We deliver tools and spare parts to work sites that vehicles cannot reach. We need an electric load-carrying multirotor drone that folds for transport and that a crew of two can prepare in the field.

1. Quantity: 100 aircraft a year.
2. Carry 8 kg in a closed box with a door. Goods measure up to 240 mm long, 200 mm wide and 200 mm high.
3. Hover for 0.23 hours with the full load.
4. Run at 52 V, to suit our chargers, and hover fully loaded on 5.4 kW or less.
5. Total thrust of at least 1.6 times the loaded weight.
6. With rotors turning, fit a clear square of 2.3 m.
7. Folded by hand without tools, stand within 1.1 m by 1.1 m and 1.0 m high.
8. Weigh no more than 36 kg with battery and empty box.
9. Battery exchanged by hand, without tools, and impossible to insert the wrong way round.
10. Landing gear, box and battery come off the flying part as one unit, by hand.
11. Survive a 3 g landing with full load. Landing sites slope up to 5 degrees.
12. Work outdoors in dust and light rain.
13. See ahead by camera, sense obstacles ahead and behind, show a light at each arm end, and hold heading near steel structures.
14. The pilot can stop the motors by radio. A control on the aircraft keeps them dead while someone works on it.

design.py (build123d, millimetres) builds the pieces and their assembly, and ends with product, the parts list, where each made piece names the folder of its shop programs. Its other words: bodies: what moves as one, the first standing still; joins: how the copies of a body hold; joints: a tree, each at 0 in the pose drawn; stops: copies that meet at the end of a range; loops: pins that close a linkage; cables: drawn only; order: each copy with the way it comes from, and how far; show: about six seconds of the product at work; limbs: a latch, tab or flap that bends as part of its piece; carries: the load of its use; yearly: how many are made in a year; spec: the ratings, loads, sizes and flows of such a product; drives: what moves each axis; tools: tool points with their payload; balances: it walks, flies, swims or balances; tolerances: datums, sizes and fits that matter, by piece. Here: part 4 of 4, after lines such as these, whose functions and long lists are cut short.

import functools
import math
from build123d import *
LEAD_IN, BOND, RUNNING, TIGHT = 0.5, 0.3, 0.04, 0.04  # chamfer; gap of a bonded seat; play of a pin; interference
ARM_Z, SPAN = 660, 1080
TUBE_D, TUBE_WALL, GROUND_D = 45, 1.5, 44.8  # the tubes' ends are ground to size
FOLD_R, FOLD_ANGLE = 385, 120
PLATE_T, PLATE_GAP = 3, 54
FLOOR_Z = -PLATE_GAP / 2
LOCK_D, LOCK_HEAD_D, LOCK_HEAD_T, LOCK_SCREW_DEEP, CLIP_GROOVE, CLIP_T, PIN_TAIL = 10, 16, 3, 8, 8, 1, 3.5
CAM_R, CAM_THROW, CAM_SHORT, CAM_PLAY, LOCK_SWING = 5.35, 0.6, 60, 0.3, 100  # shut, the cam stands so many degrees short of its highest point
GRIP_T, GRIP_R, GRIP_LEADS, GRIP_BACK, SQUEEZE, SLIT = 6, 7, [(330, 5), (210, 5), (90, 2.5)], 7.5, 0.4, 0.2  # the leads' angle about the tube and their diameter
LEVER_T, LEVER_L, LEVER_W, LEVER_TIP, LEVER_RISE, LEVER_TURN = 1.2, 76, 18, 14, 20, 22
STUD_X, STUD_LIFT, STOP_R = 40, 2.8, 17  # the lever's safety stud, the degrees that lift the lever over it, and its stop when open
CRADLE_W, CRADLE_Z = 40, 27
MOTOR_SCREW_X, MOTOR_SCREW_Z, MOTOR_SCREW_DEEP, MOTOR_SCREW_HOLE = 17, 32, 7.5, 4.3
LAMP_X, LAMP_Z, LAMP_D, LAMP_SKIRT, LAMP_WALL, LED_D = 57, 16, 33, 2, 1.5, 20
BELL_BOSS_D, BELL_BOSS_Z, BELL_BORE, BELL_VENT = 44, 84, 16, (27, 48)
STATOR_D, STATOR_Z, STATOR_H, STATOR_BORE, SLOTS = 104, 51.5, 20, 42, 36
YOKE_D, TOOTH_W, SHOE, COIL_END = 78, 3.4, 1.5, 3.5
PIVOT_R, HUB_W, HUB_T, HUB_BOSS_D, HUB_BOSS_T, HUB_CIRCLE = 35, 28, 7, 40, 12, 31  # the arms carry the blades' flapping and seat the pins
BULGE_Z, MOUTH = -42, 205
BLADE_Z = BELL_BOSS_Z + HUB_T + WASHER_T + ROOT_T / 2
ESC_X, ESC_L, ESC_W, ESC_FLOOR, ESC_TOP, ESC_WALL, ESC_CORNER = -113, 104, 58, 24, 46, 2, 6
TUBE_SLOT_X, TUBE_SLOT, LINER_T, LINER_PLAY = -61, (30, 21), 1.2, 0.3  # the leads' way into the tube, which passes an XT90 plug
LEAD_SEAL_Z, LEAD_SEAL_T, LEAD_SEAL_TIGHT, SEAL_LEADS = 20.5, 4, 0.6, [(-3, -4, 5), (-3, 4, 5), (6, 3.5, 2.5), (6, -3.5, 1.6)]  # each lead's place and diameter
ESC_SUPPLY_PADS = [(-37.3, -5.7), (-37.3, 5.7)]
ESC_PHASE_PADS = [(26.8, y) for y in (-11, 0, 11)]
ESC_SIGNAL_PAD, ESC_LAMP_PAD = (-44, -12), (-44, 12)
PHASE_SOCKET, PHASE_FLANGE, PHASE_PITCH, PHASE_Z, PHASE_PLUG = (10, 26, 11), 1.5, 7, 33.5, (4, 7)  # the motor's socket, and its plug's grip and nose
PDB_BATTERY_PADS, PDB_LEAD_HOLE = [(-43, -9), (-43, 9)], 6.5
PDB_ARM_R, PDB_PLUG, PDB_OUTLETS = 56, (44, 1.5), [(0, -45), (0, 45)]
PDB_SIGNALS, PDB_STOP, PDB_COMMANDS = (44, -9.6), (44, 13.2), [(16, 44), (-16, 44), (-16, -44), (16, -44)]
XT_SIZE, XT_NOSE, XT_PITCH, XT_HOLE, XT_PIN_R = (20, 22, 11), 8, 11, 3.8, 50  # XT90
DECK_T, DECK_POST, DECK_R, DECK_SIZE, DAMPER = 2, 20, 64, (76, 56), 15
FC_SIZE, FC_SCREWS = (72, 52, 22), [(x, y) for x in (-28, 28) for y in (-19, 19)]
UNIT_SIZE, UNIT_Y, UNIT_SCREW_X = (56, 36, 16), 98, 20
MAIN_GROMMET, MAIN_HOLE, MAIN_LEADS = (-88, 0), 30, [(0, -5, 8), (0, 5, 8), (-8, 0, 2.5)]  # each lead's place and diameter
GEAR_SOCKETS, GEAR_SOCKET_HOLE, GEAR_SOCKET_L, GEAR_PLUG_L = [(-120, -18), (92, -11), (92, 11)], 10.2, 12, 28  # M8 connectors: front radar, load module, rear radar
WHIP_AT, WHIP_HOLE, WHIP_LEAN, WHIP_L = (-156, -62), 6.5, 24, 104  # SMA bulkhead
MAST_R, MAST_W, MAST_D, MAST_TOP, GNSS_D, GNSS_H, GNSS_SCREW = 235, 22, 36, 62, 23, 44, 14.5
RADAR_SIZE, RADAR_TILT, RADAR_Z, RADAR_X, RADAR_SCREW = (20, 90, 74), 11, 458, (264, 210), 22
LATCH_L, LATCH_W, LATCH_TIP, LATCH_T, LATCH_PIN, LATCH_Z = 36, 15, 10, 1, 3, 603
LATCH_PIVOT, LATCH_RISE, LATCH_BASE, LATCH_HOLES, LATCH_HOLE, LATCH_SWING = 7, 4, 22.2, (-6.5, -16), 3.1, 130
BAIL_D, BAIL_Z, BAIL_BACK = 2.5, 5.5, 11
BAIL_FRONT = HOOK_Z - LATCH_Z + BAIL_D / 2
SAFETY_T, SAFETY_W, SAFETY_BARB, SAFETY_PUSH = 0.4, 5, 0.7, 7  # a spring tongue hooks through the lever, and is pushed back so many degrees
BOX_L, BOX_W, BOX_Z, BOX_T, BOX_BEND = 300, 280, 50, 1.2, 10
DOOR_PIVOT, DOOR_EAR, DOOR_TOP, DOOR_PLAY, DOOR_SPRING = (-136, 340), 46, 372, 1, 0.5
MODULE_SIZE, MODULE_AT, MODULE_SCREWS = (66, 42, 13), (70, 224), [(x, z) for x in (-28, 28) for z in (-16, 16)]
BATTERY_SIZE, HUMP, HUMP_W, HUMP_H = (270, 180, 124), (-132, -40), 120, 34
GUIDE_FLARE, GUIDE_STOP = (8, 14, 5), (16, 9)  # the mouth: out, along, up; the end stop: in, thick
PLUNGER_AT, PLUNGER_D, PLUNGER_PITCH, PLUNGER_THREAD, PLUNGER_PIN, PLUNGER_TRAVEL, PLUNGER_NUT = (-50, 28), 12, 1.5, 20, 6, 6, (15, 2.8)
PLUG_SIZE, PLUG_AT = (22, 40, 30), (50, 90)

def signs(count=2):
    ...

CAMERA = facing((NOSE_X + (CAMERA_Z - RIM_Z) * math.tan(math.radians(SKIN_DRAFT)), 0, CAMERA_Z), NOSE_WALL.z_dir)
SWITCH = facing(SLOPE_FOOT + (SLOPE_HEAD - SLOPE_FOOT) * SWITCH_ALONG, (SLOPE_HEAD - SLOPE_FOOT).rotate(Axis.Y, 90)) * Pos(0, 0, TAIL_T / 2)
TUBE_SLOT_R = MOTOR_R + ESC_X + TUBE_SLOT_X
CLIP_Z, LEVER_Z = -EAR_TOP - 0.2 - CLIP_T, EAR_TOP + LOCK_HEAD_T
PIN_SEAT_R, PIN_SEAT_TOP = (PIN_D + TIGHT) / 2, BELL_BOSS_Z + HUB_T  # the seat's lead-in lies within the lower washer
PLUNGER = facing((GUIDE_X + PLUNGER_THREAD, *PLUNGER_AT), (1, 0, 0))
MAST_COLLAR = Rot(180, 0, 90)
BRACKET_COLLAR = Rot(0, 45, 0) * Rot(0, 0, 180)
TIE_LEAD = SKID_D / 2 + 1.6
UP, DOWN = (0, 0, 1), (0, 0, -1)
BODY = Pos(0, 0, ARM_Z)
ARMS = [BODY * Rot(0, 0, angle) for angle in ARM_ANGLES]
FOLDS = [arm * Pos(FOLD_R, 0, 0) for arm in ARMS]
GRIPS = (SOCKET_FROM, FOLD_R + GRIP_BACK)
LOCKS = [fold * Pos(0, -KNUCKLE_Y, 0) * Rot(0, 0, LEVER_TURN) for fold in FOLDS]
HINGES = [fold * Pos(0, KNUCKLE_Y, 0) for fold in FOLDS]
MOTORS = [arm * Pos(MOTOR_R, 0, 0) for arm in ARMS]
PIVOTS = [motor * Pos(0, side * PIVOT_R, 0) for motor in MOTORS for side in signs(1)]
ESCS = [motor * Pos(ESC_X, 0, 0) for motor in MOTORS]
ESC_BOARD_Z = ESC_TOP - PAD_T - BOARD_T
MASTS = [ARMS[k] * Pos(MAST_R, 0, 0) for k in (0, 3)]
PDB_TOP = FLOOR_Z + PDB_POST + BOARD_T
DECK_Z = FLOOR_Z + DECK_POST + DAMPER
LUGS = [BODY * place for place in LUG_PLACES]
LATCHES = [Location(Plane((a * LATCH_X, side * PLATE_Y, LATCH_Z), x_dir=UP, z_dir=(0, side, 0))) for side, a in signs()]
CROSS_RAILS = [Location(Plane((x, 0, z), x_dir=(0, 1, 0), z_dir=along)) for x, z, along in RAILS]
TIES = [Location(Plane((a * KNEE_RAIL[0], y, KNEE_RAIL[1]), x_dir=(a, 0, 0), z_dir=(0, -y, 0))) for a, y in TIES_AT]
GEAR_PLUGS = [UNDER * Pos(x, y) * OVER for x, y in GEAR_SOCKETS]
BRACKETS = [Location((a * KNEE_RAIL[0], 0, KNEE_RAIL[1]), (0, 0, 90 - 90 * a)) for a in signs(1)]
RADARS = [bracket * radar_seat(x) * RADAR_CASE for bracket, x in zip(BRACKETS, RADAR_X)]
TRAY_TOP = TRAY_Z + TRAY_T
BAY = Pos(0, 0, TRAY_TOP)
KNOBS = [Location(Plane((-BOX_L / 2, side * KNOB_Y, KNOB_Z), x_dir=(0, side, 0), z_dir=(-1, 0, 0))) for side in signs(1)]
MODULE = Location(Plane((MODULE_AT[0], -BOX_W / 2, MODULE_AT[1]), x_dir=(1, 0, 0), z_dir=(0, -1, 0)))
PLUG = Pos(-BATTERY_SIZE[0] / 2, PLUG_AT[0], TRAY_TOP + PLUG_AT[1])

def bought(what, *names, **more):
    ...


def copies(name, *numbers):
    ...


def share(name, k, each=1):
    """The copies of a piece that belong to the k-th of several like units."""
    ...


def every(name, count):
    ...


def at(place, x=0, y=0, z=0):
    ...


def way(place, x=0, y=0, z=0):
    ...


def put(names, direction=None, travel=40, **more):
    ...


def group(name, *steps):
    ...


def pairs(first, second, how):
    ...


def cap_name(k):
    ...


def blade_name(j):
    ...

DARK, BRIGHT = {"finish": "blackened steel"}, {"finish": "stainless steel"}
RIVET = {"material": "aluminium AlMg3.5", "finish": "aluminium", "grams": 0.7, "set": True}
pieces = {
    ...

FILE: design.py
    **bought("ptfe washer 8.4 x 24 x 1", "Blade washer", material="PTFE", finish="white plastic", grams=0.9),
    **bought("nylon washer M4, 4.3 x 12 x 1", "Door washer", material="PA6", finish="white plastic", grams=0.1),
    **bought("large washer M4, 4.3 x 12 x 1", "Lever washer", "Tray washer", "Cam washer", material="steel", **DARK, grams=0.8),
    **bought("ISO7089 M5", "Strap washer", **DARK),
    **bought("DIN137 M4", "Door spring washer"),
    **bought("aluminium round spacer M4 x 20, plain, outside 8", "Tray spacer", material="aluminium", finish="aluminium", grams=1.9),
    **bought("ORING 9.5x1.5", "Drag ring"),
    **bought("closed-end blind rivet 4 x 8, aluminium, grip 0.5 to 3.5", "End rivet", "Lid rivet", "Tab rivet", **RIVET),
    **bought("closed-end blind rivet 4 x 9.5, aluminium, grip 3.5 to 5", "Sleeve rivet", **RIVET),
    **bought("closed-end blind rivet 4 x 11, aluminium, grip 5 to 6.5", "Mount rivet", "Guide rivet", **RIVET),
    **bought("ISO7380 M3x5", "Board screw"),
    **bought("ISO7380 M3x6", "Board post screw", "Rail face screw", **BRIGHT),
    **bought("ISO7380 M3x8", "Flight controller screw", "Unit screw", "Controller board screw", "Latch screw", **BRIGHT),
    **bought("ISO7380 M3x16", "Module screw", **BRIGHT),
    **bought("ISO7380 M4x6", "Deck screw"),
    **bought("ISO7380 M4x8", "Pan screw", "Lever screw", "Gear rail screw", "Cam screw", **DARK),
    **bought("ISO7380 M4x10", "Canopy screw", "Bottom screw", "Top screw", "Deck post screw", "Door screw", **BRIGHT),
    **bought("ISO7380 M4x10", "Motor screw", **DARK),  # class 10.9, tightened to 3.2 N m
    **bought("ISO7380 M4x12", "Radar screw", **DARK),
    **bought("ISO7380 M4x16", "Tee screw", **BRIGHT),
    **bought("ISO7380 M4x30", "Tray screw", "Skid screw", **BRIGHT),
    **bought("ISO4762 M3x5", "Safety stud", **DARK),
    **bought("ISO4762 M4x8", "Lever stop", **DARK),
    **bought("ISO4762 M4x20", "Hub screw", "Rail screw", **DARK),
    **bought("ISO4762 M4x25", "Block screw", **BRIGHT),
    **bought("ISO4762 M5x16", "Socket screw", **BRIGHT),
    **bought("ISO10642 M3x8", "Catch screw", **BRIGHT),
    **bought("ISO10642 M6x16", "Retainer screw"),
    **bought("TAPPING 2.9x9.5", "Antenna screw", **DARK),
    **bought("TAPPING 2.9x13", "Band screw", "Heat sink screw", **DARK),
    **bought("TAPPING 2.9x16", "End cap screw", "Mast screw", "Bracket screw", **DARK),
    **bought("ISO10511 M4", "Tee nut", "Skid nut", "Tray nut", "Door nut", **DARK),
    **bought("ISO7040 M5", "Blade nut", **DARK),
    **bought("CLINCH M3", "Module nut"),
    **bought("CLINCH M4", "Pan nut"),
    **bought("INSERT M4x6", "Lug insert"),
    **bought("DIN6799 8", "Hinge clip"),
}

# Machine screws in tapped metal, the hinge pins and the rotors' retainer and hub screws among them, are set with thread locker, which no join names
# Each rotor is spun on a balancing stand without its blades, and trimmed with putty in the bell to 2 g mm; the blades come paired to 0.1 g
bodies = {"frame": ["Bottom plate-1"], "door": ["Box door-1", "Door seal-1", *every("Door side seal", 2), *every("Knob housing", 2), *every("Knob nut", 2)],
          "battery": ["Battery-1"], "battery plug": ["Battery plug-1"], "battery lock": ["Plunger knob-1"]}
joints, limbs, drives, stops, loops, cables, arm_steps, propeller_steps = [], [], [], [], [], [], [], []
joins = [
    *pairs(every("Canopy lug", 4), ["Canopy-1"] * 4, "glue"), *pairs(every("Lug insert", 4), every("Canopy lug", 4), "press"),
    *pairs(every("Canopy seal", 2), ["Bottom plate-1"] * 2, "glue"), *pairs(every("Pan nut", 4), ["Nose pan-1"] * 2 + ["Tail pan-1"] * 2, "press"),
    *pairs(every("Power socket", 4), ["Distribution board-1"] * 4, "solder"), *pairs(every("Power plug", 4), every("Power socket", 4), "press"),
    *pairs(every("Antenna mast", 2), copies("Root tube", 1, 4), "clamp"), ["Main grommet-1", "Bottom plate-1", "press"],
    *pairs(every("Skid sleeve", 4), copies("Skid", 1, 1, 2, 2), "glue"), *pairs(every("Skid plug", 4), copies("Skid", 1, 1, 2, 2), "press"),
    *pairs(every("Tee half", 8), copies("Hoop", 1, 1, 1, 1, 2, 2, 2, 2), "clamp"),
    *pairs(every("Rail end", 8), copies("Knee rail", 1, 1, 2, 2) + copies("Tray rail", 1, 1, 2, 2), "glue"), *pairs(every("Rail end", 8), every("Hoop", 2) * 4, "clamp"),
    *pairs(every("Rail pin", 8) + every("Clamp pin", 8), every("Rail end", 8) * 2, "press"), *pairs(every("Block pin", 4), every("Latch block", 4), "press"),
    *pairs(every("Latch block", 4), copies("Hoop", 1, 1, 2, 2), "clamp"), *pairs(every("Dowel", 2), copies("Latch block", 1, 3), "glue"),
    *pairs(["Front radar bracket-1", "Rear radar bracket-1"], every("Knee rail", 2), "clamp"), *pairs(every("Cable tie", 3), copies("Knee rail", 1, 2, 2), "tie"),
    *pairs(every("Module nut", 4) + every("Box bung", 2), ["Box-1"] * 6, "press"),
    ["Door seal-1", "Box door-1", "glue"], *pairs(every("Door side seal", 2), ["Box door-1"] * 2, "glue"), *pairs(every("Lid seal", 2), ["Tray-1"] * 2, "glue"),
]

BLADE_SWING = (204, 196)  # from lying side by side until the leading or the trailing edge meets the hub; straight out at 90
for k, (arm, fold, motor, esc) in enumerate(zip(ARMS, FOLDS, MOTORS, ESCS)):
    n = k + 1
    one = lambda *names: [f"{name}-{n}" for name in names]
    some = lambda name, each: share(name, k, each)
    outward, inward, left, right = way(arm, x=1), way(arm, x=-1), way(arm, y=1), way(arm, y=-1)
    sleeve_rivets, mount_rivets, motor_screws = some("Sleeve rivet", 4), some("Mount rivet", 4), some("Motor screw", 4)
    outer, inner, grips, guides, springs = (some(name, 2) for name in ("Bearing outer ring", "Bearing inner ring", "Cable grip", "Lead guide", "Hinge spring"))
    bodies[f"arm {n}"] = [*one("Hinge tongue", "Safety stud", "Outer tube", "Motor mount", "End cap screw", "Lamp", "Lamp cover", "Controller case", "Controller band", "Lead seal", "Lid gasket", "Heat sink",
                               "Thermal pad", "Controller board", "Motor socket", "Motor plug", "Motor base", "Stator", "Windings", "Bearing spring"),
                          cap_name(k), grips[1], guides[1], *springs, *sleeve_rivets[2:], *mount_rivets, *motor_screws, *outer,
                          *some("Band screw", 4), *some("Heat sink screw", 4), *some("Controller board screw", 4)]
    bodies[f"lock {n}"] = one("Lock pin", "Drag ring", "Hinge clip", "Lock lever", "Lever washer", "Lever screw")
    bodies[f"rotor {n}"] = [*one("Motor bell", "Magnet ring", "Motor shaft", "Bearing spacer", "Bell spacer", "Shaft retainer", "Retainer screw", "Propeller hub", "Hub strap"), *inner,
                            *some("Hub screw", 4), *some("Blade washer", 4), *[copy for name in ("Blade pin", "Blade shim", "Blade spring", "Strap washer", "Blade nut") for copy in some(name, 2)]]
    limbs.append({"name": f"lever {n}", "of": f"Lock lever-{n}", "box": [[LOCK_HEAD_D / 2, -LEVER_W, -1], [LEVER_L + LEVER_TIP + 1, LEVER_W, LEVER_TIP]],
                  "at": at(LOCKS[k], LOCK_HEAD_D / 2, 0, LEVER_Z + LEVER_T / 2), "axis": way(LOCKS[k], y=-1), "range": [0, STUD_LIFT]})
    joints += [
        {"name": f"lock {n}", "type": "hinge", "on": "frame", "moves": f"lock {n}", "at": at(LOCKS[k]), "axis": UP, "range": [0, LOCK_SWING], "after": {f"lever {n}": STUD_LIFT},
         "holds_by": one("Drag ring", "Hinge fork")},
        {"name": f"fold {n}", "type": "hinge", "on": "frame", "moves": f"arm {n}", "at": at(HINGES[k]), "axis": UP, "range": [0, FOLD_ANGLE], "after": {f"lock {n}": LOCK_SWING},
         "holds_by": one("Friction washer", "Hinge tongue")},
        {"name": f"rotor {n}", "type": "hinge", "on": f"arm {n}", "moves": f"rotor {n}", "at": at(motor, z=STATOR_Z), "axis": (UP, DOWN)[k % 2]},
    ]
    stops += [*[{"joint": f"fold {n}", "at": end, "between": one("Hinge tongue", "Hinge fork")} for end in (0, FOLD_ANGLE)],
              {"joint": f"lock {n}", "at": 0, "between": one("Lock pin", "Hinge tongue")}, {"joint": f"lock {n}", "at": LOCK_SWING, "between": [f"lever {n}", f"Lever stop-{n}"]}]
    # With a full box a rotor hovers on 103 N at 2,400 rpm and 4.4 N m; at top speed it lifts 180 N on 7.9 N m. Rated torque takes 45 A, and the controller holds the peak to 75 A.
    drives.append({"joint": f"rotor {n}", "by": one("Stator", "Magnet ring"), "rated": 5.4, "peak": 9, "speed": 3200 * 6})
    for j in (2 * k, 2 * k + 1):
        bodies[f"blade {j + 1}"] = [blade_name(j), f"Blade bush-{j + 1}"]
        joints.append({"name": f"blade {j + 1}", "type": "hinge", "on": f"rotor {n}", "moves": f"blade {j + 1}", "at": at(PIVOTS[j], z=BLADE_Z), "axis": (UP, DOWN)[j % 2], "range": [0, BLADE_SWING[(j + k) % 2]],
                       "holds_by": [f"Blade washer-{2 * j + 2}", blade_name(j)]})
    joins += [[*one("Arm socket", "Root tube"), "clamp"], [*one("Hinge fork", "Root tube"), "glue"], [*one("Hinge tongue", "Outer tube"), "glue"], [*one("Motor mount", "Outer tube"), "glue"],
              [*one("Friction washer", "Hinge fork"), "glue"], *pairs(guides, one("Hinge fork", "Hinge tongue"), "glue"), *pairs(grips, one("Arm socket", "Hinge tongue"), "press"),
              [*one("Controller band", "Outer tube"), "clamp"], [*one("Lead seal", "Controller case"), "press"], [*one("Motor socket", "Controller case"), "glue"], [*one("Motor plug", "Motor socket"), "press"],
              [*one("Lamp"), cap_name(k), "glue"], [*one("Lamp cover"), cap_name(k), "glue"],
              [*one("Stator", "Motor base"), "glue"], [*one("Magnet ring", "Motor bell"), "glue"], [*one("Motor shaft", "Motor bell"), "press"],
              [outer[0], *one("Motor base"), "glue"], *pairs(inner, one("Motor shaft") * 2, "press"), *pairs(some("Blade pin", 2), one("Propeller hub") * 2, "press")]
    mast = {0: 1, 3: 2}.get(k)
    # The controller comes with its leads, plugs and socket soldered on; the plugs pass the tube's slot and the guides, and the split seal and grips close round the leads
    arm_steps += [
        group(f"rotor {n}", put(one("Motor bell")), put(one("Motor shaft"), UP, 70), put(one("Magnet ring"), DOWN, 60), put(one("Bell spacer"), DOWN, 60), put([outer[1], inner[1]], DOWN, 60)),
        group(f"motor {n}", put(one("Motor base")), put(one("Bearing spring"), UP), put(one("Stator", "Windings"), UP), put(f"@rotor {n}", UP, 70),
              put(one("Bearing spacer"), DOWN), put([outer[0], inner[0]], DOWN), put(one("Shaft retainer"), DOWN), put(one("Retainer screw"), DOWN)),
        group(f"sink {n}", put(one("Heat sink")), put(one("Thermal pad"), DOWN), put(one("Controller board"), DOWN), put(some("Controller board screw", 4), DOWN)),
        group(f"controller {n}", put(one("Controller case")), put(one("Lead seal"), DOWN, 30), put(one("Motor socket"), UP), put(one("Lid gasket"), UP), put(f"@sink {n}", UP), put(some("Heat sink screw", 4), UP)),
        group(f"cap {n}", put(cap_name(k)), put(one("Lamp"), UP), put(one("Lamp cover"), UP)),
        group(f"outer arm {n}", put(one("Outer tube")), put(one("Hinge tongue"), inward, 70), put(one("Safety stud"), UP), put(one("Motor mount"), outward, 80),
              put([sleeve_rivets[2], *mount_rivets[::2]], right), put([sleeve_rivets[3], *mount_rivets[1::2]], left),
              put(f"@cap {n}", outward), put(one("End cap screw"), DOWN), put(f"@controller {n}", UP, 50), put(one("Controller band"), DOWN), put(some("Band screw", 4), DOWN),
              put(grips[1], inward, 30), put(guides[1], inward, 30), put(springs[0], UP), put(springs[1], UP),
              put(f"@motor {n}", UP), put(motor_screws[::2], right), put(motor_screws[1::2], left),
              put(one("Motor plug"), path=[[round(size * v, 3) for v in direction] for size, direction in ((PHASE_PLUG[1] + 0.5, outward), (80, left))])),
        group(f"lock {n}", put(one("Lock pin")), put(one("Drag ring"), DOWN, 50), put(one("Lock lever"), UP), put(one("Lever washer"), UP), put(one("Lever screw"), UP)),
        group(f"arm {n}", put(one("Root tube")), put(one("Hinge fork"), outward, 70), put(sleeve_rivets[0], right), put(sleeve_rivets[1], left),
              put(guides[0], outward, 30), put(one("Friction washer"), outward), put(one("Lever stop"), UP),
              *([put(f"Antenna mast-{mast}", inward, 150), put(f"Mast screw-{mast}", way(MASTS[mast - 1] * MAST_COLLAR, x=1)), put(f"Satellite antenna-{mast}", UP),
                 put(share("Antenna screw", mast - 1, 2), UP)] if mast else []),
              put(f"@outer arm {n}", outward), put(one("Hinge pin"), UP, 70), put(f"@lock {n}", UP, 70), put(one("Hinge clip"), right, 20)),
        put(f"@arm {n}", outward, 120), put(grips[0], inward, 10), put(one("Power plug"), outward, 15),
    ]
    washers = some("Blade washer", 4)
    propeller_steps += [
        group(f"hub {n}", put(one("Propeller hub")), put(some("Blade pin", 2), DOWN, 50)), put(f"@hub {n}", UP), put(some("Hub screw", 4), UP), put(washers[::2], UP),
        *[put(bodies[f"blade {j + 1}"], UP) for j in (2 * k, 2 * k + 1)], put(washers[1::2], UP), put(some("Blade shim", 2), UP), put(some("Blade spring", 2), UP),
        put(one("Hub strap"), UP), put(some("Strap washer", 2), UP), put(some("Blade nut", 2), UP),
    ]

for k, latch in enumerate(LATCHES):
    n = k + 1
    bodies.update({f"latch {n}": [f"Latch lever-{n}"], f"bail {n}": [f"Latch bail-{n}"], f"safety catch {n}": [f"Safety catch-{n}"]})
    joints += [{"name": f"safety catch {n}", "type": "hinge", "on": "frame", "moves": f"safety catch {n}", "at": at(latch, SAFETY_T / 2 - LATCH_BASE, 0, LATCH_T), "axis": way(latch, y=-1),
                "range": [0, SAFETY_PUSH], "flexes": f"Safety catch-{n}"},
               {"name": f"latch {n}", "type": "hinge", "on": "frame", "moves": f"latch {n}", "at": at(latch, z=LATCH_PIVOT), "axis": way(latch, y=1), "range": [0, LATCH_SWING],
                "after": {f"safety catch {n}": SAFETY_PUSH}, "holds_by": [f"Latch bail-{n}", f"Catch plate-{n}"]},
               {"name": f"bail {n}", "type": "hinge", "on": f"latch {n}", "moves": f"bail {n}", "at": at(latch, -BAIL_BACK, 0, BAIL_Z), "axis": way(latch, y=-1), "range": [0, 160]}]
    loops.append({"between": ["frame", f"bail {n}"], "type": "slot", "at": at(latch, BAIL_FRONT, 0, BAIL_Z), "axis": way(latch, y=1), "along": UP})

for n, knob in enumerate(KNOBS, 1):
    bodies[f"knob {n}"] = [f"{name}-{n}" for name in ("Door knob", "Knob cam", "Cam washer", "Cam screw")]
    joints.append({"name": f"knob {n}", "type": "hinge", "on": "door", "moves": f"knob {n}", "at": at(knob), "axis": way(knob, z=1), "range": [0, 90], "holds_by": [f"Door knob-{n}", f"Knob housing-{n}"]})
BATTERY_OUT = BATTERY_SIZE[1] + GUIDE_FLARE[1]
joints += [
    {"name": "door", "type": "hinge", "on": "frame", "moves": "door", "at": [DOOR_PIVOT[0], 0, DOOR_PIVOT[1]], "axis": [0, 1, 0], "range": [0, 80],
     "after": {"knob 1": 90, "knob 2": 90}, "holds_by": ["Door spring washer-1", "Box door-1"]},
    {"name": "battery lock", "type": "slide", "on": "frame", "moves": "battery lock", "at": at(BAY * PLUNGER), "axis": [1, 0, 0], "range": [0, PLUNGER_TRAVEL]},
    {"name": "battery plug", "type": "slide", "on": "battery", "moves": "battery plug", "at": at(PLUG), "axis": [-1, 0, 0], "range": [0, XT_NOSE], "comes_out": True},
    {"name": "battery", "type": "slide", "on": "frame", "moves": "battery", "at": at(BAY), "axis": [0, -1, 0], "range": [0, BATTERY_OUT], "after": {"battery plug": XT_NOSE, "battery lock": PLUNGER_TRAVEL},
     "comes_out": True, "holds_by": ["Plunger knob-1", "Battery-1"]},
]
stops.append({"joint": "battery", "at": 0, "between": ["Battery-1", "Battery guide-1"]})

NEAR, FAR, FORE, AFT = (0, -1, 0), (0, 1, 0), (-1, 0, 0), (1, 0, 0)
rail_steps = []
for k, (rail, bracket) in enumerate(zip(every("Knee rail", 2) + every("Tray rail", 2), ["Front radar bracket-1", "Rear radar bracket-1", None, None])):
    fitted = [put(bracket, NEAR, 180), put(f"Bracket screw-{k + 1}", way(BRACKETS[k] * BRACKET_COLLAR, x=1), 20), put(f"Radar-{k + 1}", way(RADARS[k], z=1)),
              put(share("Radar screw", k, 2), way(RADARS[k], z=-1), 20)] if bracket else []
    ends = [group(f"rail end {n}", put(f"Rail end-{n}"), put(f"Clamp pin-{n}", out, 20)) for n, out in ((2 * k + 1, NEAR), (2 * k + 2, FAR))]
    rail_steps += [*ends, group(rail, put(rail), *fitted, put(f"@rail end {2 * k + 1}", NEAR), put(f"@rail end {2 * k + 2}", FAR), put(share("Rail pin", k, 2), way(CROSS_RAILS[k], z=1), 30)),
                   put(f"@{rail}", NEAR)]

hoop_steps = []
for s, (out, back) in enumerate(((NEAR, FAR), (FAR, NEAR))):
    latches = [put([f"{name}-{n}" for name in ("Latch base", "Latch lever", "Latch bail", "Safety catch")], out) for n in (2 * s + 1, 2 * s + 2)]
    hoop_steps.append(group(
        f"hoop {s + 1}", put(f"Hoop-{s + 1}"), put(share("Tee half", s, 4)[1::2], back),
        group(f"skid {s + 1}", put(f"Skid-{s + 1}"), put(f"Skid sleeve-{2 * s + 1}", FORE, 100), put(f"Skid sleeve-{2 * s + 2}", AFT, 100), put(f"Skid plug-{2 * s + 1}", FORE), put(f"Skid plug-{2 * s + 2}", AFT)),
        put(f"@skid {s + 1}", out), put(share("Tee half", s, 4)[::2], out),
        put(share("Tee screw", s, 8) + share("Skid screw", s, 2), out), put(share("Tee nut", s, 8) + share("Skid nut", s, 2), back),
        put(share("Latch cap", s, 2), back), put(share("Latch block", s, 2), out), put(share("Block pin", s, 2), out), put(share("Block screw", s, 8), out), put(f"Dowel-{s + 1}", UP), *latches,
        put(share("Latch screw", s, 4), out, aside={name: [0, 0, 45] for name in share("Latch lever", s, 2) + share("Latch bail", s, 2)})))

order = [
    hoop_steps[1], put("@hoop 2"), *rail_steps, put(every("Rail cap", 8)[1::2], FAR), put([name for k in range(1, 8, 2) for name in share("Rail screw", k, 2)], FAR),
    group("tray", put("Tray-1"), put(["Battery guide-1", "Locking guide-1"], UP), put(every("Guide rivet", 6), UP), put("Plunger nut-1", FORE), put(["Plunger body-1", "Plunger knob-1"], AFT),
          put(every("Lid seal", 2), DOWN)),
    put("@tray", path=[[0, 0, 32], [0, -320, 0]]), put(every("Tray screw", 4), UP),
    *[put(every(name, 4), DOWN) for name in ("Tray spacer", "Tray washer", "Tray nut")],
    hoop_steps[0], put("@hoop 1", NEAR), put(every("Rail cap", 8)[::2], NEAR), put([name for k in range(0, 8, 2) for name in share("Rail screw", k, 2)], NEAR),
    group("door", put("Box door-1"), put(["Door seal-1", *every("Door side seal", 2)], AFT), put(["Knob housing-1", "Door knob-1"], FORE), put(["Knob housing-2", "Door knob-2"], FORE), put(every("Knob nut", 2), AFT)),
    group("box", put("Box-1"), put(every("Module nut", 4), FAR), put("Box bung-1", NEAR), put("Box bung-2", FAR),
          put(every("Door tab", 2), FORE), put(every("Tab rivet", 4)[::2], NEAR), put(every("Tab rivet", 4)[1::2], FAR),
          put("@door", FORE, 60), put(every("Door washer", 2), AFT), put("Door screw-1", NEAR), put("Door screw-2", FAR),
          put("Door spring washer-1", FAR), put("Door spring washer-2", NEAR), put("Door nut-1", FAR), put("Door nut-2", NEAR),
          *[put(every(name, 2), AFT) for name in ("Knob cam", "Cam washer", "Cam screw")], put("Box end-1", AFT), put(every("End rivet", 6)[::2], NEAR), put(every("End rivet", 6)[1::2], FAR)),
    put("@box", path=[[0, 0, -30], [-400, 0, 0]]), put(every("Lid rivet", 6)[::2], NEAR), put(every("Lid rivet", 6)[1::2], FAR), put("Load module-1", NEAR), put(every("Module screw", 4), NEAR),
    group("board", put("Distribution board-1"), put(every("Power socket", 4), UP)),
    group("deck", put("Controller deck-1"), put("Flight controller-1", UP), put(every("Flight controller screw", 4), DOWN)),
    group("nose pan", put("Nose pan-1"), put(copies("Pan nut", 1, 2), UP)),
    group("tail pan", put("Tail pan-1"), put(copies("Pan nut", 3, 4), UP), put("Stop button-1", way(SWITCH, z=1)), put("Button nut-1", way(SWITCH, z=-1), 25)),
    *[group(f"lug {n}", put(f"Canopy lug-{n}"), put(f"Lug insert-{n}", DOWN)) for n in (1, 2, 3, 4)],
    group("canopy", put("Canopy-1"), *[put(f"@lug {n}", way(lug, x=-1), 20) for n, lug in enumerate(LUGS, 1)], put("Camera-1", way(CAMERA, z=1)), put("Camera nut-1", way(CAMERA, z=-1))),
    group("body", put("Bottom plate-1"), put(every("Arm socket", 4), UP), put(every("Bottom screw", 16), DOWN),
          put("Main grommet-1", UP), put(every("Gear socket", 3), DOWN), put(every("Gear socket nut", 3), UP), put(every("Board post", 4) + every("Deck post", 4) + ["Radio-1", "Satellite receiver-1"], UP),
          put(every("Board post screw", 4) + every("Deck post screw", 4) + every("Unit screw", 4), DOWN), put("@board", UP), put(every("Board screw", 4), UP),
          put("Whip antenna-1", DOWN), put("Antenna nut-1", UP), put("@nose pan", UP), put("@tail pan", UP), put(every("Pan screw", 4), DOWN),
          *arm_steps, put(every("Damper", 4), UP), put("@deck", UP), put(every("Deck screw", 4), UP), put("Top plate-1", UP), put(every("Top screw", 20), UP),
          *[put(f"Socket screw-{n}", way(arm, y=1)) for n, arm in enumerate(ARMS, 1)], put(["Gear rail-1", "Slotted gear rail-1"], DOWN), put(every("Gear rail screw", 6), UP),
          put(share("Catch plate", 0, 2), NEAR), put(share("Catch plate", 1, 2), FAR),
          *[put(share("Catch screw", s, 4) + share("Rail face screw", s, 3), out) for s, out in enumerate((NEAR, FAR))],
          put(every("Canopy seal", 2), UP), put("@canopy", UP, 160), put(every("Canopy screw", 4), DOWN)),
    put("@body", UP, 130, aside={f"Latch bail-{k + 1}": [12 * v for v in way(latch, z=1)] for k, latch in enumerate(LATCHES)}),
    put(every("Gear plug", 3), DOWN, 20), put(every("Cable tie", 3), in_place="tied"),
    put("Battery-1", NEAR, 300, aside={"Plunger knob-1": [PLUNGER_TRAVEL, 0, 0]}), put("Battery plug-1", FORE, 12),
    *propeller_steps,
]


def lead(d, colour, *spots):
    """A cable through (body, place, point) or (body, place, point, direction); a direction left out follows the neighbours."""
    points = [Vector(at(spot[1], *spot[2])) for spot in spots]
    along = lambda k: (points[k + 1] - points[k]).normalized() if 0 <= k < len(points) - 1 else Vector()
    ways = [way(spot[1], *spot[3]) if len(spot) > 3 else [round(v, 4) for v in (along(k - 1) + along(k)).normalized()] for k, spot in enumerate(spots)]
    cables.append({"d": d, "finish": f"{colour} rubber", "through": [[spot[0], list(p), w] for spot, p, w in zip(spots, points, ways)]})


def bay(d, colour, *spots):
    """A cable that stays on the frame, about the arm axes' crossing: points, or (point, direction)."""
    lead(d, colour, *[("frame", BODY, *(spot if len(spot) == 2 else (spot,))) for spot in spots])


# Supply rails:
#   52 V (58.8 full), 105 A in hover and 280 A peak: battery (own protection, current meter, fuse and switch) > anti-spark plug > two 6 AWG leads > distribution board
#   52 V, 75 A peak an arm: XT90 plug on the board > two 10 AWG leads inside the tubes > controller board > three 12 AWG phase leads > sealed plug > windings
#   12 V, 0.6 A: either of two 1 A converters on the distribution board > flight controller and satellite receiver
#   12 V, 0.5 A: a third converter > radio.  12 V, 0.75 A: a fourth > radars, load module and camera, through the flight controller's sockets
#   12 V, 0.5 A: converter on each controller board > its gate drivers and the arm's lamp
# Supply and phase leads are soldered to the controller boards on the bench, and the battery leads to the distribution board; the avionics leads end in small plugs that are not drawn
# Each controller takes its speed command from the flight controller and reports back, both by way of the distribution board. It senses the rotor by back-EMF: no encoder, no brake.
# It measures its current by shunts and its heat by a thermistor, and trips by itself at 90 A.
# The stop line runs from the radio's stop output through the stop button to the gate drivers' shutdown pins on all four controllers, past every processor.
# The pilot arms and stops the rotors by radio, from outside their sweep; the button keeps them dead while someone works on the aircraft.
# Radars, load module and battery report by CAN; the first three unplug under the body when the gear comes off. Antennas go by coaxial leads to radio and receiver.
# From grip to grip an arm's three leads lie in one braided sleeve, which is not drawn
FC_X, FC_Y, FC_Z, UNIT_Z = FC_SIZE[0] / 2, FC_SIZE[1] / 2, DECK_Z + DECK_T + 8, FLOOR_Z + UNIT_SIZE[2] / 2
COIL_FROM, COIL_PITCH, COIL_R = 146, 92, 15  # between their grips the leads lie in two turns of a coil, which the fold draws out
for k, (arm, motor, esc) in enumerate(zip(ARMS, MOTORS, ESCS)):
    limb = f"arm {k + 1}"

    def through_arm(angle):
        on = lambda body, r, radius, turn=0, twist=0: (body, arm * Rot(angle + turn, 0, 0), (r, radius, 0), (1, 0, twist))
        coil = [on("frame", COIL_FROM + COIL_PITCH * turn / 360, COIL_R, turn, math.tau * COIL_R / COIL_PITCH) for turn in range(0, 721, 90)]
        return [on("frame", GRIPS[0] - 1, GRIP_R), on("frame", GRIPS[0] + GRIP_T + 1, GRIP_R), *coil, on("frame", FOLD_R - 25, GRIP_R),
                on(limb, GRIPS[1] - 1, GRIP_R), on(limb, GRIPS[1] + GRIP_T + 1, GRIP_R), on(limb, TUBE_SLOT_R - 40, GRIP_R)]

    sealed = [[(limb, esc, (TUBE_SLOT_X + x, y, LEAD_SEAL_Z + z), UP) for z in (-1, LEAD_SEAL_T)] for x, y, _ in SEAL_LEADS]
    for (x, y), colour, (angle, d), seal in zip(ESC_SUPPLY_PADS, ("black", "red"), GRIP_LEADS, sealed[1::-1]):
        lead(d, colour, ("frame", arm, (PDB_ARM_R + 1.5 * XT_SIZE[0], -math.copysign(XT_PITCH / 2, y), PDB_TOP + XT_SIZE[2] / 2), AFT), *through_arm(angle), *seal,
             (limb, esc, (x, -y, ESC_BOARD_Z), (1, 0, 0.3)))
    a, b = (math.copysign(1, v) for v in way(arm, x=1)[:2])
    angle, d = GRIP_LEADS[2]
    lead(d, "grey", ("frame", BODY, (*PDB_COMMANDS[k], PDB_TOP), UP), ("frame", BODY, (32 * a, 50 * b, 2)), ("frame", arm, (90, 0, GRIP_R), AFT), *through_arm(angle), *sealed[2],
         (limb, esc, (ESC_SIGNAL_PAD[0], -ESC_SIGNAL_PAD[1], ESC_BOARD_Z), UP))
    for (x, y), side in zip(ESC_PHASE_PADS, (-1, 0, 1)):
        lead(4.5, "black", (limb, esc, (x, y, ESC_BOARD_Z), (1, 0, -2.1)), (limb, esc, (ESC_L / 2 + PHASE_FLANGE - PHASE_SOCKET[0], side * PHASE_PITCH, PHASE_Z), AFT))
        lead(4.5, "black", (limb, esc, (ESC_L / 2 + PHASE_FLANGE + PHASE_PLUG[0], side * PHASE_PITCH, PHASE_Z), AFT),
             (limb, motor, (-math.sqrt((YOKE_D / 2 + 2.5) ** 2 - PHASE_PITCH ** 2 * side ** 2), side * PHASE_PITCH, STATOR_Z - COIL_END), UP))
    lead(1.6, "white", (limb, esc, (ESC_LAMP_PAD[0], -ESC_LAMP_PAD[1], ESC_BOARD_Z), DOWN), *[(*spot[:3], DOWN) for spot in sealed[3][::-1]],
         (limb, arm, (TUBE_SLOT_R + 30, 0, 4), AFT), (limb, motor, (LAMP_X - 20, 0, 2), AFT), (limb, motor, (LAMP_X - LED_D / 4, 0, LAMP_Z), UP))

PLUG_X, PLUG_TOP = -(BATTERY_SIZE[0] + PLUG_SIZE[0]) / 2, TRAY_TOP + PLUG_AT[1] + PLUG_SIZE[2] / 2 - ARM_Z
MAIN_X, THROUGH = MAIN_GROMMET[0], FLOOR_Z - PLATE_T / 2
for (x, y), colour in zip(PDB_BATTERY_PADS, ("black", "red")):
    side = math.copysign(1, y)
    bay(8, colour, ((PLUG_X, PLUG_AT[0] + 9 * side, PLUG_TOP), UP), (-141, 45 + 8 * side, -122), (-108, 18 + 6 * side, -76), ((MAIN_X, 5 * side, THROUGH), UP),
        ((MAIN_X + 24, 12 * side, -2), AFT), ((x, y, PDB_TOP), (1, 0, -2)))
bay(2.5, "black", ((PLUG_X, PLUG_AT[0], PLUG_TOP), UP), (-148, 44, -120), (-116, 18, -72), ((MAIN_X + MAIN_LEADS[2][0], 0, THROUGH), UP), (MAIN_X - 2, 2, 8), ((-FC_X, 4, FC_Z + 4), AFT))

RADAR_PLUG, MODULE_PLUG = (RADAR_SIZE[2] / 2 + 9, 0, RADAR_SIZE[0] / 2), (MODULE_SIZE[0] / 2 + 10, 8, MODULE_SIZE[2] / 2)
GEAR_LEADS = [  # from a unit, by these points to its tie, and by these to its plug
    (RADARS[0], RADAR_PLUG, [(-260, -12, -266), (-215, -34, -255), (-186, -60, -200), (-177, -66, -145)], [(-166, -28, -104), (-130, -20, -86)]),
    (MODULE, MODULE_PLUG, [(150, -147, -424), (160, -146, -380), (160, -146, -280), (164, -126, -210), (174, -102, -148)], [(166, -58, -104), (112, -18, -84)]),
    (RADARS[1], RADAR_PLUG, [(212, 18, -266), (188, 40, -240), (180, 62, -180), (177, 66, -145)], [(164, 28, -104), (112, 14, -84)]),
]
for (unit, start, before, after), tie, plug, (x, y) in zip(GEAR_LEADS, TIES, GEAR_PLUGS, GEAR_SOCKETS):
    lead(3, "black", ("frame", unit, start, AFT), *[("frame", BODY, p) for p in before], ("frame", tie, (TIE_LEAD, 0, 0), UP), *[("frame", BODY, p) for p in after], ("frame", plug, (0, 0, GEAR_PLUG_L), DOWN))
    a, b = math.copysign(1, x), math.copysign(1, y)
    bay(2.5, "black", ((x, y, FLOOR_Z - PLATE_T + GEAR_SOCKET_L), UP), (x - 12 * a, 0.8 * y, 12), ((a * FC_X, 4 * b, FC_Z + 4), (-a, 0, 0)))
bay(3, "grey", ((*PDB_PLUG, PDB_TOP), UP), (50, -14, 0), (54, -18, 14), ((FC_X, -11, FC_Z + 6), FORE))
bay(3, "grey", ((*PDB_SIGNALS, PDB_TOP), UP), (51, -23, 0), (55, -26, 14), ((FC_X, -19, FC_Z + 6), FORE))
for (x, y), side in zip(PDB_OUTLETS, signs(1)):
    bay(2.5, "red", ((x, y, PDB_TOP), UP), (14, side * 58, -4), ((18, side * (UNIT_Y - UNIT_SIZE[1] / 2), UNIT_Z), (0, side, 0)))
    bay(2.5, "grey", ((-16, side * FC_Y, FC_Z), (0, side, 0)), (-17, side * 52, 2), ((-18, side * (UNIT_Y - UNIT_SIZE[1] / 2), UNIT_Z), (0, side, 0)))
bay(2, "black", ((*WHIP_AT, FLOOR_Z + 6), UP), (-140, -52, -6), (-90, -50, -20), (-60, -80, -22), ((-UNIT_SIZE[0] / 2, -UNIT_Y, UNIT_Z), AFT))
lead(2.5, "black", ("frame", BODY * CAMERA, (0, 0, -28), DOWN), *[("frame", BODY, p) for p in ((-190, 0, 62), (-90, -8, 42))], ("frame", BODY, (-20, -10, DECK_Z + DECK_T + FC_SIZE[2]), DOWN))
lead(2.5, "red", ("frame", BODY * SWITCH, (0, 0, -18), DOWN), *[("frame", BODY, p) for p in ((150, 8, 24), (100, 20, 14), (58, 17, 2))], ("frame", BODY, (*PDB_STOP, PDB_TOP), DOWN))
for mast, side in zip(MASTS, (1, -1)):
    lead(2, "black", ("frame", mast, (0, 0, MAST_TOP - 8), DOWN), ("frame", mast, (-MAST_D / 2, 0, TUBE_D / 2 + 13), FORE), ("frame", mast, (MOUTH - MAST_R + 2, 0, 29), FORE),
         ("frame", mast, (185 - MAST_R, 0, 31)), ("frame", mast, (150 - MAST_R, 0, 38)), ("frame", BODY, (40, side * 50, 44)), ("frame", BODY, (8 * side, 112, 40)),
         ("frame", BODY, (8 * side, 122, 20), DOWN), ("frame", BODY, (8 * side, UNIT_Y + 8, FLOOR_Z + UNIT_SIZE[2]), DOWN))

tolerances = {
    "Propeller hub": {"features": [{"at": [side * PIVOT_R, 0, HUB_T / 2], "size": "H6"} for side in signs(1)]},
    "Blade pin": {"features": [{"at": [PIN_SEAT_R, 0, BELL_BOSS_Z + HUB_T / 2], "size": "h6"}]},
    **{name: {"features": [{"at": [0, side * width / 2, MOTOR_SCREW_Z], "place": 0.02} for side in signs(1)]} for name, width in (("Motor mount", CRADLE_W + RUNNING), ("Motor base", CRADLE_W))},
}

ALL = (1, 2, 3, 4)
product = {
    "name": "Load-carrying folding quadrotor",
    "yearly": 100,
    "pieces": pieces,
    "bodies": bodies,
    "joins": joins,
    "joints": joints,
    "limbs": limbs,
    "stops": stops,
    "loops": loops,
    "drives": drives,
    "tools": [{"on": "Box-1", "at": [0, 0, BOX_Z + BOX_T], "payload_kg": 8}],
    "balances": True,
    "cables": cables,
    "order": order,
    "tolerances": tolerances,
    "show": [
        {"move": {f"lever {n}": STUD_LIFT for n in ALL}, "seconds": 0.1},
        {"move": {f"lock {n}": LOCK_SWING for n in ALL}, "seconds": 0.4},
        {"move": {f"fold {n}": FOLD_ANGLE for n in ALL}, "seconds": 1},
        {"move": {f"fold {n}": 0 for n in ALL}, "seconds": 1},
        {"move": {f"lock {n}": 0 for n in ALL}, "seconds": 0.4},
        {"move": {f"lever {n}": 0 for n in ALL}, "seconds": 0.1},
        {"move": {f"blade {j}": 90 for j in range(1, 9)}, "seconds": 1},
        {"move": {f"rotor {n}": 1800 for n in ALL}, "light": True, "seconds": 3, "steady": True},
    ],
    "carries": [{"on": ["Box-1"], "newtons": 80}],
    "spec": {"grams": 32000, "volts": 52, "watts": 5400, "run_hours": 0.23,
             "loads": [{"on": "Propeller hub-1", "newtons": 180, "way": UP}, {"joint": "lock 1", "newtons": 100}]},
}
